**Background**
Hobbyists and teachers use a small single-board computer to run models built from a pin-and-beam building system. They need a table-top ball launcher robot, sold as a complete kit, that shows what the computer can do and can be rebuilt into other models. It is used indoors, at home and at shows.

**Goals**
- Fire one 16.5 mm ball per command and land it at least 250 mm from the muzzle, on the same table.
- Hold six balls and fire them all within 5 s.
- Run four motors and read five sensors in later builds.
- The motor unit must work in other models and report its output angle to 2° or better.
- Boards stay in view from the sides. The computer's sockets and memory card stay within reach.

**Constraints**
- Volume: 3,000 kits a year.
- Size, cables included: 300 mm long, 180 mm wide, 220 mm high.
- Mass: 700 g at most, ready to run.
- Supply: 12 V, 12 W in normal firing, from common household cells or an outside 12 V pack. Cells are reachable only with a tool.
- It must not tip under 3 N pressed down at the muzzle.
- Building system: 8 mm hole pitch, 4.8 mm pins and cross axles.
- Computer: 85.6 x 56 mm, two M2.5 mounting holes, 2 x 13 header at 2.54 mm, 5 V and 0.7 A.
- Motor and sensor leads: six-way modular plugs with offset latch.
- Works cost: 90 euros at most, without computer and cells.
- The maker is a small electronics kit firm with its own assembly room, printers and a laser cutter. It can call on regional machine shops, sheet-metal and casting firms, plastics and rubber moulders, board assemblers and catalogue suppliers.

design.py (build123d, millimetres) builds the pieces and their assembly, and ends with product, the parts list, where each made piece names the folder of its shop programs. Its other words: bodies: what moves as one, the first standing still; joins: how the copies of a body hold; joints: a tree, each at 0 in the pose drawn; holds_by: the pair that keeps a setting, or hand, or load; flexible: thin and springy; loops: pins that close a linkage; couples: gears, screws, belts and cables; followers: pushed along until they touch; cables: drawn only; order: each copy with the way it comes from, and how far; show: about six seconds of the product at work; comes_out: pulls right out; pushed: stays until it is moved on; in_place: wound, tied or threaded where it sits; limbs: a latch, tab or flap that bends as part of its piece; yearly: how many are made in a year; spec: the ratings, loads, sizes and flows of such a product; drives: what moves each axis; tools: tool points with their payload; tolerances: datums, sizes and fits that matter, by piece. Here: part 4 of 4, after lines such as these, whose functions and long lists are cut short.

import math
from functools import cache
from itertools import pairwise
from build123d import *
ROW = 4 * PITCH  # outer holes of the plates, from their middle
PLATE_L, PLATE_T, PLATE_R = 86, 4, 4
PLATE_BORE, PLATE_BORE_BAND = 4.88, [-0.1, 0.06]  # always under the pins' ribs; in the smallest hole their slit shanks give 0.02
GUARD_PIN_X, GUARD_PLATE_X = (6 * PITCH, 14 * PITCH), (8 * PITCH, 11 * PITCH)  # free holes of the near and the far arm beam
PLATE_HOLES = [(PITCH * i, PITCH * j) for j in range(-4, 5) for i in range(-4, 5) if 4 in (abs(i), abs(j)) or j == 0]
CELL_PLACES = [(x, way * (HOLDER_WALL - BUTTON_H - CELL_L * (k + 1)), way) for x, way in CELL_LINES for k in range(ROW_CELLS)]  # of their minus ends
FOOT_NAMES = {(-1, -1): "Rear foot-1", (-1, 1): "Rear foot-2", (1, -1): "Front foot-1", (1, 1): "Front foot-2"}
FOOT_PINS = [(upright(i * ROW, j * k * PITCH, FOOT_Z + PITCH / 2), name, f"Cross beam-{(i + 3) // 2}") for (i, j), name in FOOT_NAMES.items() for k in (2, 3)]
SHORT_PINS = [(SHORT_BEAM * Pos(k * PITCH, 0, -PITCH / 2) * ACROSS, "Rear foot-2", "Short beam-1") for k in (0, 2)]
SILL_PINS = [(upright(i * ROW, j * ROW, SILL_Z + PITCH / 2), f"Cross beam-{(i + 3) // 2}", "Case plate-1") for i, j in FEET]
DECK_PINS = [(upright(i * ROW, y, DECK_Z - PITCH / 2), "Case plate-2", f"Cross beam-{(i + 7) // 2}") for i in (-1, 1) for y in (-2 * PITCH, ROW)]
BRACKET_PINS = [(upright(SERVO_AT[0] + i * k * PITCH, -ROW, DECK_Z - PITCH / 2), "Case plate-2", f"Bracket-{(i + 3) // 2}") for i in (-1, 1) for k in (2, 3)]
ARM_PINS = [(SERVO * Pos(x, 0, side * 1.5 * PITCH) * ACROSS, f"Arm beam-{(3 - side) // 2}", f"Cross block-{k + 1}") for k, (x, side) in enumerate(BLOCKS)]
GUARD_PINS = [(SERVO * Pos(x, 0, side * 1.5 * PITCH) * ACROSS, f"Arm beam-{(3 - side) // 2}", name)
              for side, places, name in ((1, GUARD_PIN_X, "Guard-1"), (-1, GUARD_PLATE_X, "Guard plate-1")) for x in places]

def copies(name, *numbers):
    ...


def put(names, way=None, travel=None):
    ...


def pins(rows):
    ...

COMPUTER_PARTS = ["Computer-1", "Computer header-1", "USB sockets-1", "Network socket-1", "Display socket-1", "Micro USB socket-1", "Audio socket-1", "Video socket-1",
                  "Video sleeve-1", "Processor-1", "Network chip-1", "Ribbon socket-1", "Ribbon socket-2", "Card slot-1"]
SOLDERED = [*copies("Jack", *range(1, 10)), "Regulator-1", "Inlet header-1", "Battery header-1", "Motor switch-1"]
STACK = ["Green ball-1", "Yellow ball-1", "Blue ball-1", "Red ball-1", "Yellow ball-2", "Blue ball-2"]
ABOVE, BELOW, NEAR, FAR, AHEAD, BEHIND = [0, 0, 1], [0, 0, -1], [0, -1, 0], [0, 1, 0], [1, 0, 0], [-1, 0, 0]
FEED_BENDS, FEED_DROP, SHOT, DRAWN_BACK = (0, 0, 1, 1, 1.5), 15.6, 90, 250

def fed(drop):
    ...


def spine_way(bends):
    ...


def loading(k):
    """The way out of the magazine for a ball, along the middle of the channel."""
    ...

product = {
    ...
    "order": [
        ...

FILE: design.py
        {"group": "servo", "steps": [
            put("Far shell-1"), put([*copies("Gear pin", 1, 2, 3), "First wheel pin-1", "Carrier pin-1"], NEAR, 30), put("First wheel-1", NEAR, 26), put("First idler-1", NEAR, 16),
            put("Second wheel-1", NEAR, 22), put("Last idler-1", NEAR, 16), put("Third wheel-1", NEAR, 22), put("Output wheel-1", NEAR, 22),
            put("@motor unit", NEAR, 30), put("Near shell-1", NEAR, 24),
            put([*copies("Shell screw", 1, 2, 3, 4), *copies("Carrier screw", 1, 2)], NEAR, 34), put("Hub disc-1", NEAR, 12), put("Hub disc-2", FAR, 12),
            put(copies("Axle pin", 1, 2), FAR, 12), put(copies("Bracket", 1, 2), FAR, 12)]},
        {"group": "interface", "steps": [put("Interface board-1"), put(["Stacking socket-1", "Stacking pins-1"], BELOW, 14), put([*SOLDERED, "Motor switch lever-1"], ABOVE, 8)]},
        {"group": "case", "steps": [
            put("Case plate-1"), put(copies("Spacer", 1, 2), ABOVE, 8), put(copies("Spacer screw", 1, 2), BELOW, 12),
            put(COMPUTER_PARTS, ABOVE, 12), put(["Computer nut-1", "Board standoff-1"], ABOVE, 22),
            put("Memory card-1", AHEAD, 18), put("USB insulator-1", ABOVE, 5), put("@interface", ABOVE, 12), put("Spacer screw-3", ABOVE, 20), put("Inlet plug-1", ABOVE, 14),
            put(copies("Post", 1, 2, 3, 4), ABOVE, 50), put(copies("Post screw", 1, 2, 3, 4), BELOW, 12), put("Case plate-2", ABOVE, 10), put(copies("Post screw", 5, 6, 7, 8), ABOVE, 12)]},
        {"group": "fused switch", "steps": [put(["Power switch-1", "Power switch lever-1"]), put("Cell fuse-1", ABOVE, 8)]},  # its leads are soldered here too
        {"group": "battery", "steps": [
            put("Battery base-1"), put(copies("Cover insert", 1, 2), ABOVE, 6), put("Lead grommet-1", ABOVE, 18),
            put(["Cell holder-1", "Cell contacts-1"], ABOVE, 18), put(copies("Holder screw", 1, 2), ABOVE, 22),
            put("@fused switch", ABOVE, 18), {"put": ["Cable tie-1"], "in_place": "tied"},
            *[put(f"Cell-{k + 1}", ABOVE, 20) for k in range(len(CELL_PLACES))],
            put("Battery cover-1", ABOVE, 22), put(copies("Cover screw", 1, 2), ABOVE, 14)]},
        {"group": "plunger", "steps": [put("Plunger eye-1"), put("Plunger-1", AHEAD, 10)]},
        {"group": "launcher", "steps": [put("Launcher-1"), put("@plunger", BEHIND, 30)]},
        {"group": "wrist", "steps": [put("Bush-1"), put("Long axle-3", NEAR, 18)]},  # the bush is the axle's shoulder
        put([*FOOT_NAMES.values()]), put(pins(FOOT_PINS + SHORT_PINS), ABOVE, 10),
        put([*copies("Cross beam", 1, 2), "Short beam-1"], ABOVE, 10), put(pins(SILL_PINS), ABOVE, 10),
        put("@case", ABOVE, 12), put(pins(DECK_PINS + BRACKET_PINS), ABOVE, 12), put(copies("Cross beam", 3, 4), ABOVE, 10), put("@servo", ABOVE, 12),
        put(copies("Long pin", 1, 2), FAR, 18), put("Arm beam-1", NEAR, 10), put("Arm beam-2", FAR, 10),
        put("@battery", ABOVE, 10), put("Battery plug-1", FAR, 10),
        put(pins(ARM_PINS[:2]), NEAR, 10), put(pins(ARM_PINS[2:]), FAR, 10), put(copies("Cross block", 1, 2), NEAR, 10), put(copies("Cross block", 3, 4), FAR, 10),
        put("@launcher", BELOW, 20), put(copies("Long axle", 1, 2), BEHIND, 25), put("@wrist", NEAR, 12), put("Crank pin-1", NEAR, 10), put("Link-1", NEAR, 10),
        put(pins(GUARD_PINS[:2]), NEAR, 10), put(pins(GUARD_PINS[2:]), FAR, 10), put("Guard-1", NEAR, 36), put("Guard plate-1", FAR, 12),
        put(STACK[0], ABOVE, 20), put("Magazine cage-1", ABOVE, 12), put("Spine sleeve-1", spine_way(1), 10),
        put("Magazine cage-2", spine_way(1), 12), *[loading(k) for k in range(1, 6)],
        put(copies("Cable plug", 1, 2), BEHIND, 14), put(["Snap plug-1", "Snap socket-1", "Snap stud-1"], FAR, 20),  # it hangs on the inlet plug's leads from the start
    ],
    "show": [
        {"move": {"crank": 75}, "seconds": 1.6, "steady": True},
        {"move": {"crank": 110, "shot": SHOT}, "seconds": 0.7, "steady": True},
        {"move": {"crank": 225, **fed(2.2)}, "seconds": 2.2, "steady": True},
        {"move": {"crank": DRAWN_BACK, **fed(FEED_DROP)}, "seconds": 0.5, "steady": True},
        {"move": {"crank": 300}, "seconds": 1, "steady": True},
    ],
    "tolerances": {"Case plate": {"features": [{"at": [x, y, PLATE_T / 2], "size": PLATE_BORE_BAND} for x, y in PLATE_HOLES if abs(x) == ROW or y == -ROW]},
                   "Guard plate": {"features": [{"at": [x, 0, PLATE_T / 2], "size": PLATE_BORE_BAND} for x in GUARD_PLATE_X]}},
    "spec": {
        "grams": 606,  # estimated: 356 for the robot, 250 for the battery box with its eight cells
        "volts": 12, "watts": 12,
        "work": [{"drive": "crank", "by": "motor", "out": "plunger", "travel": 17, "newtons": 9, "rated": 170}],
    },
}
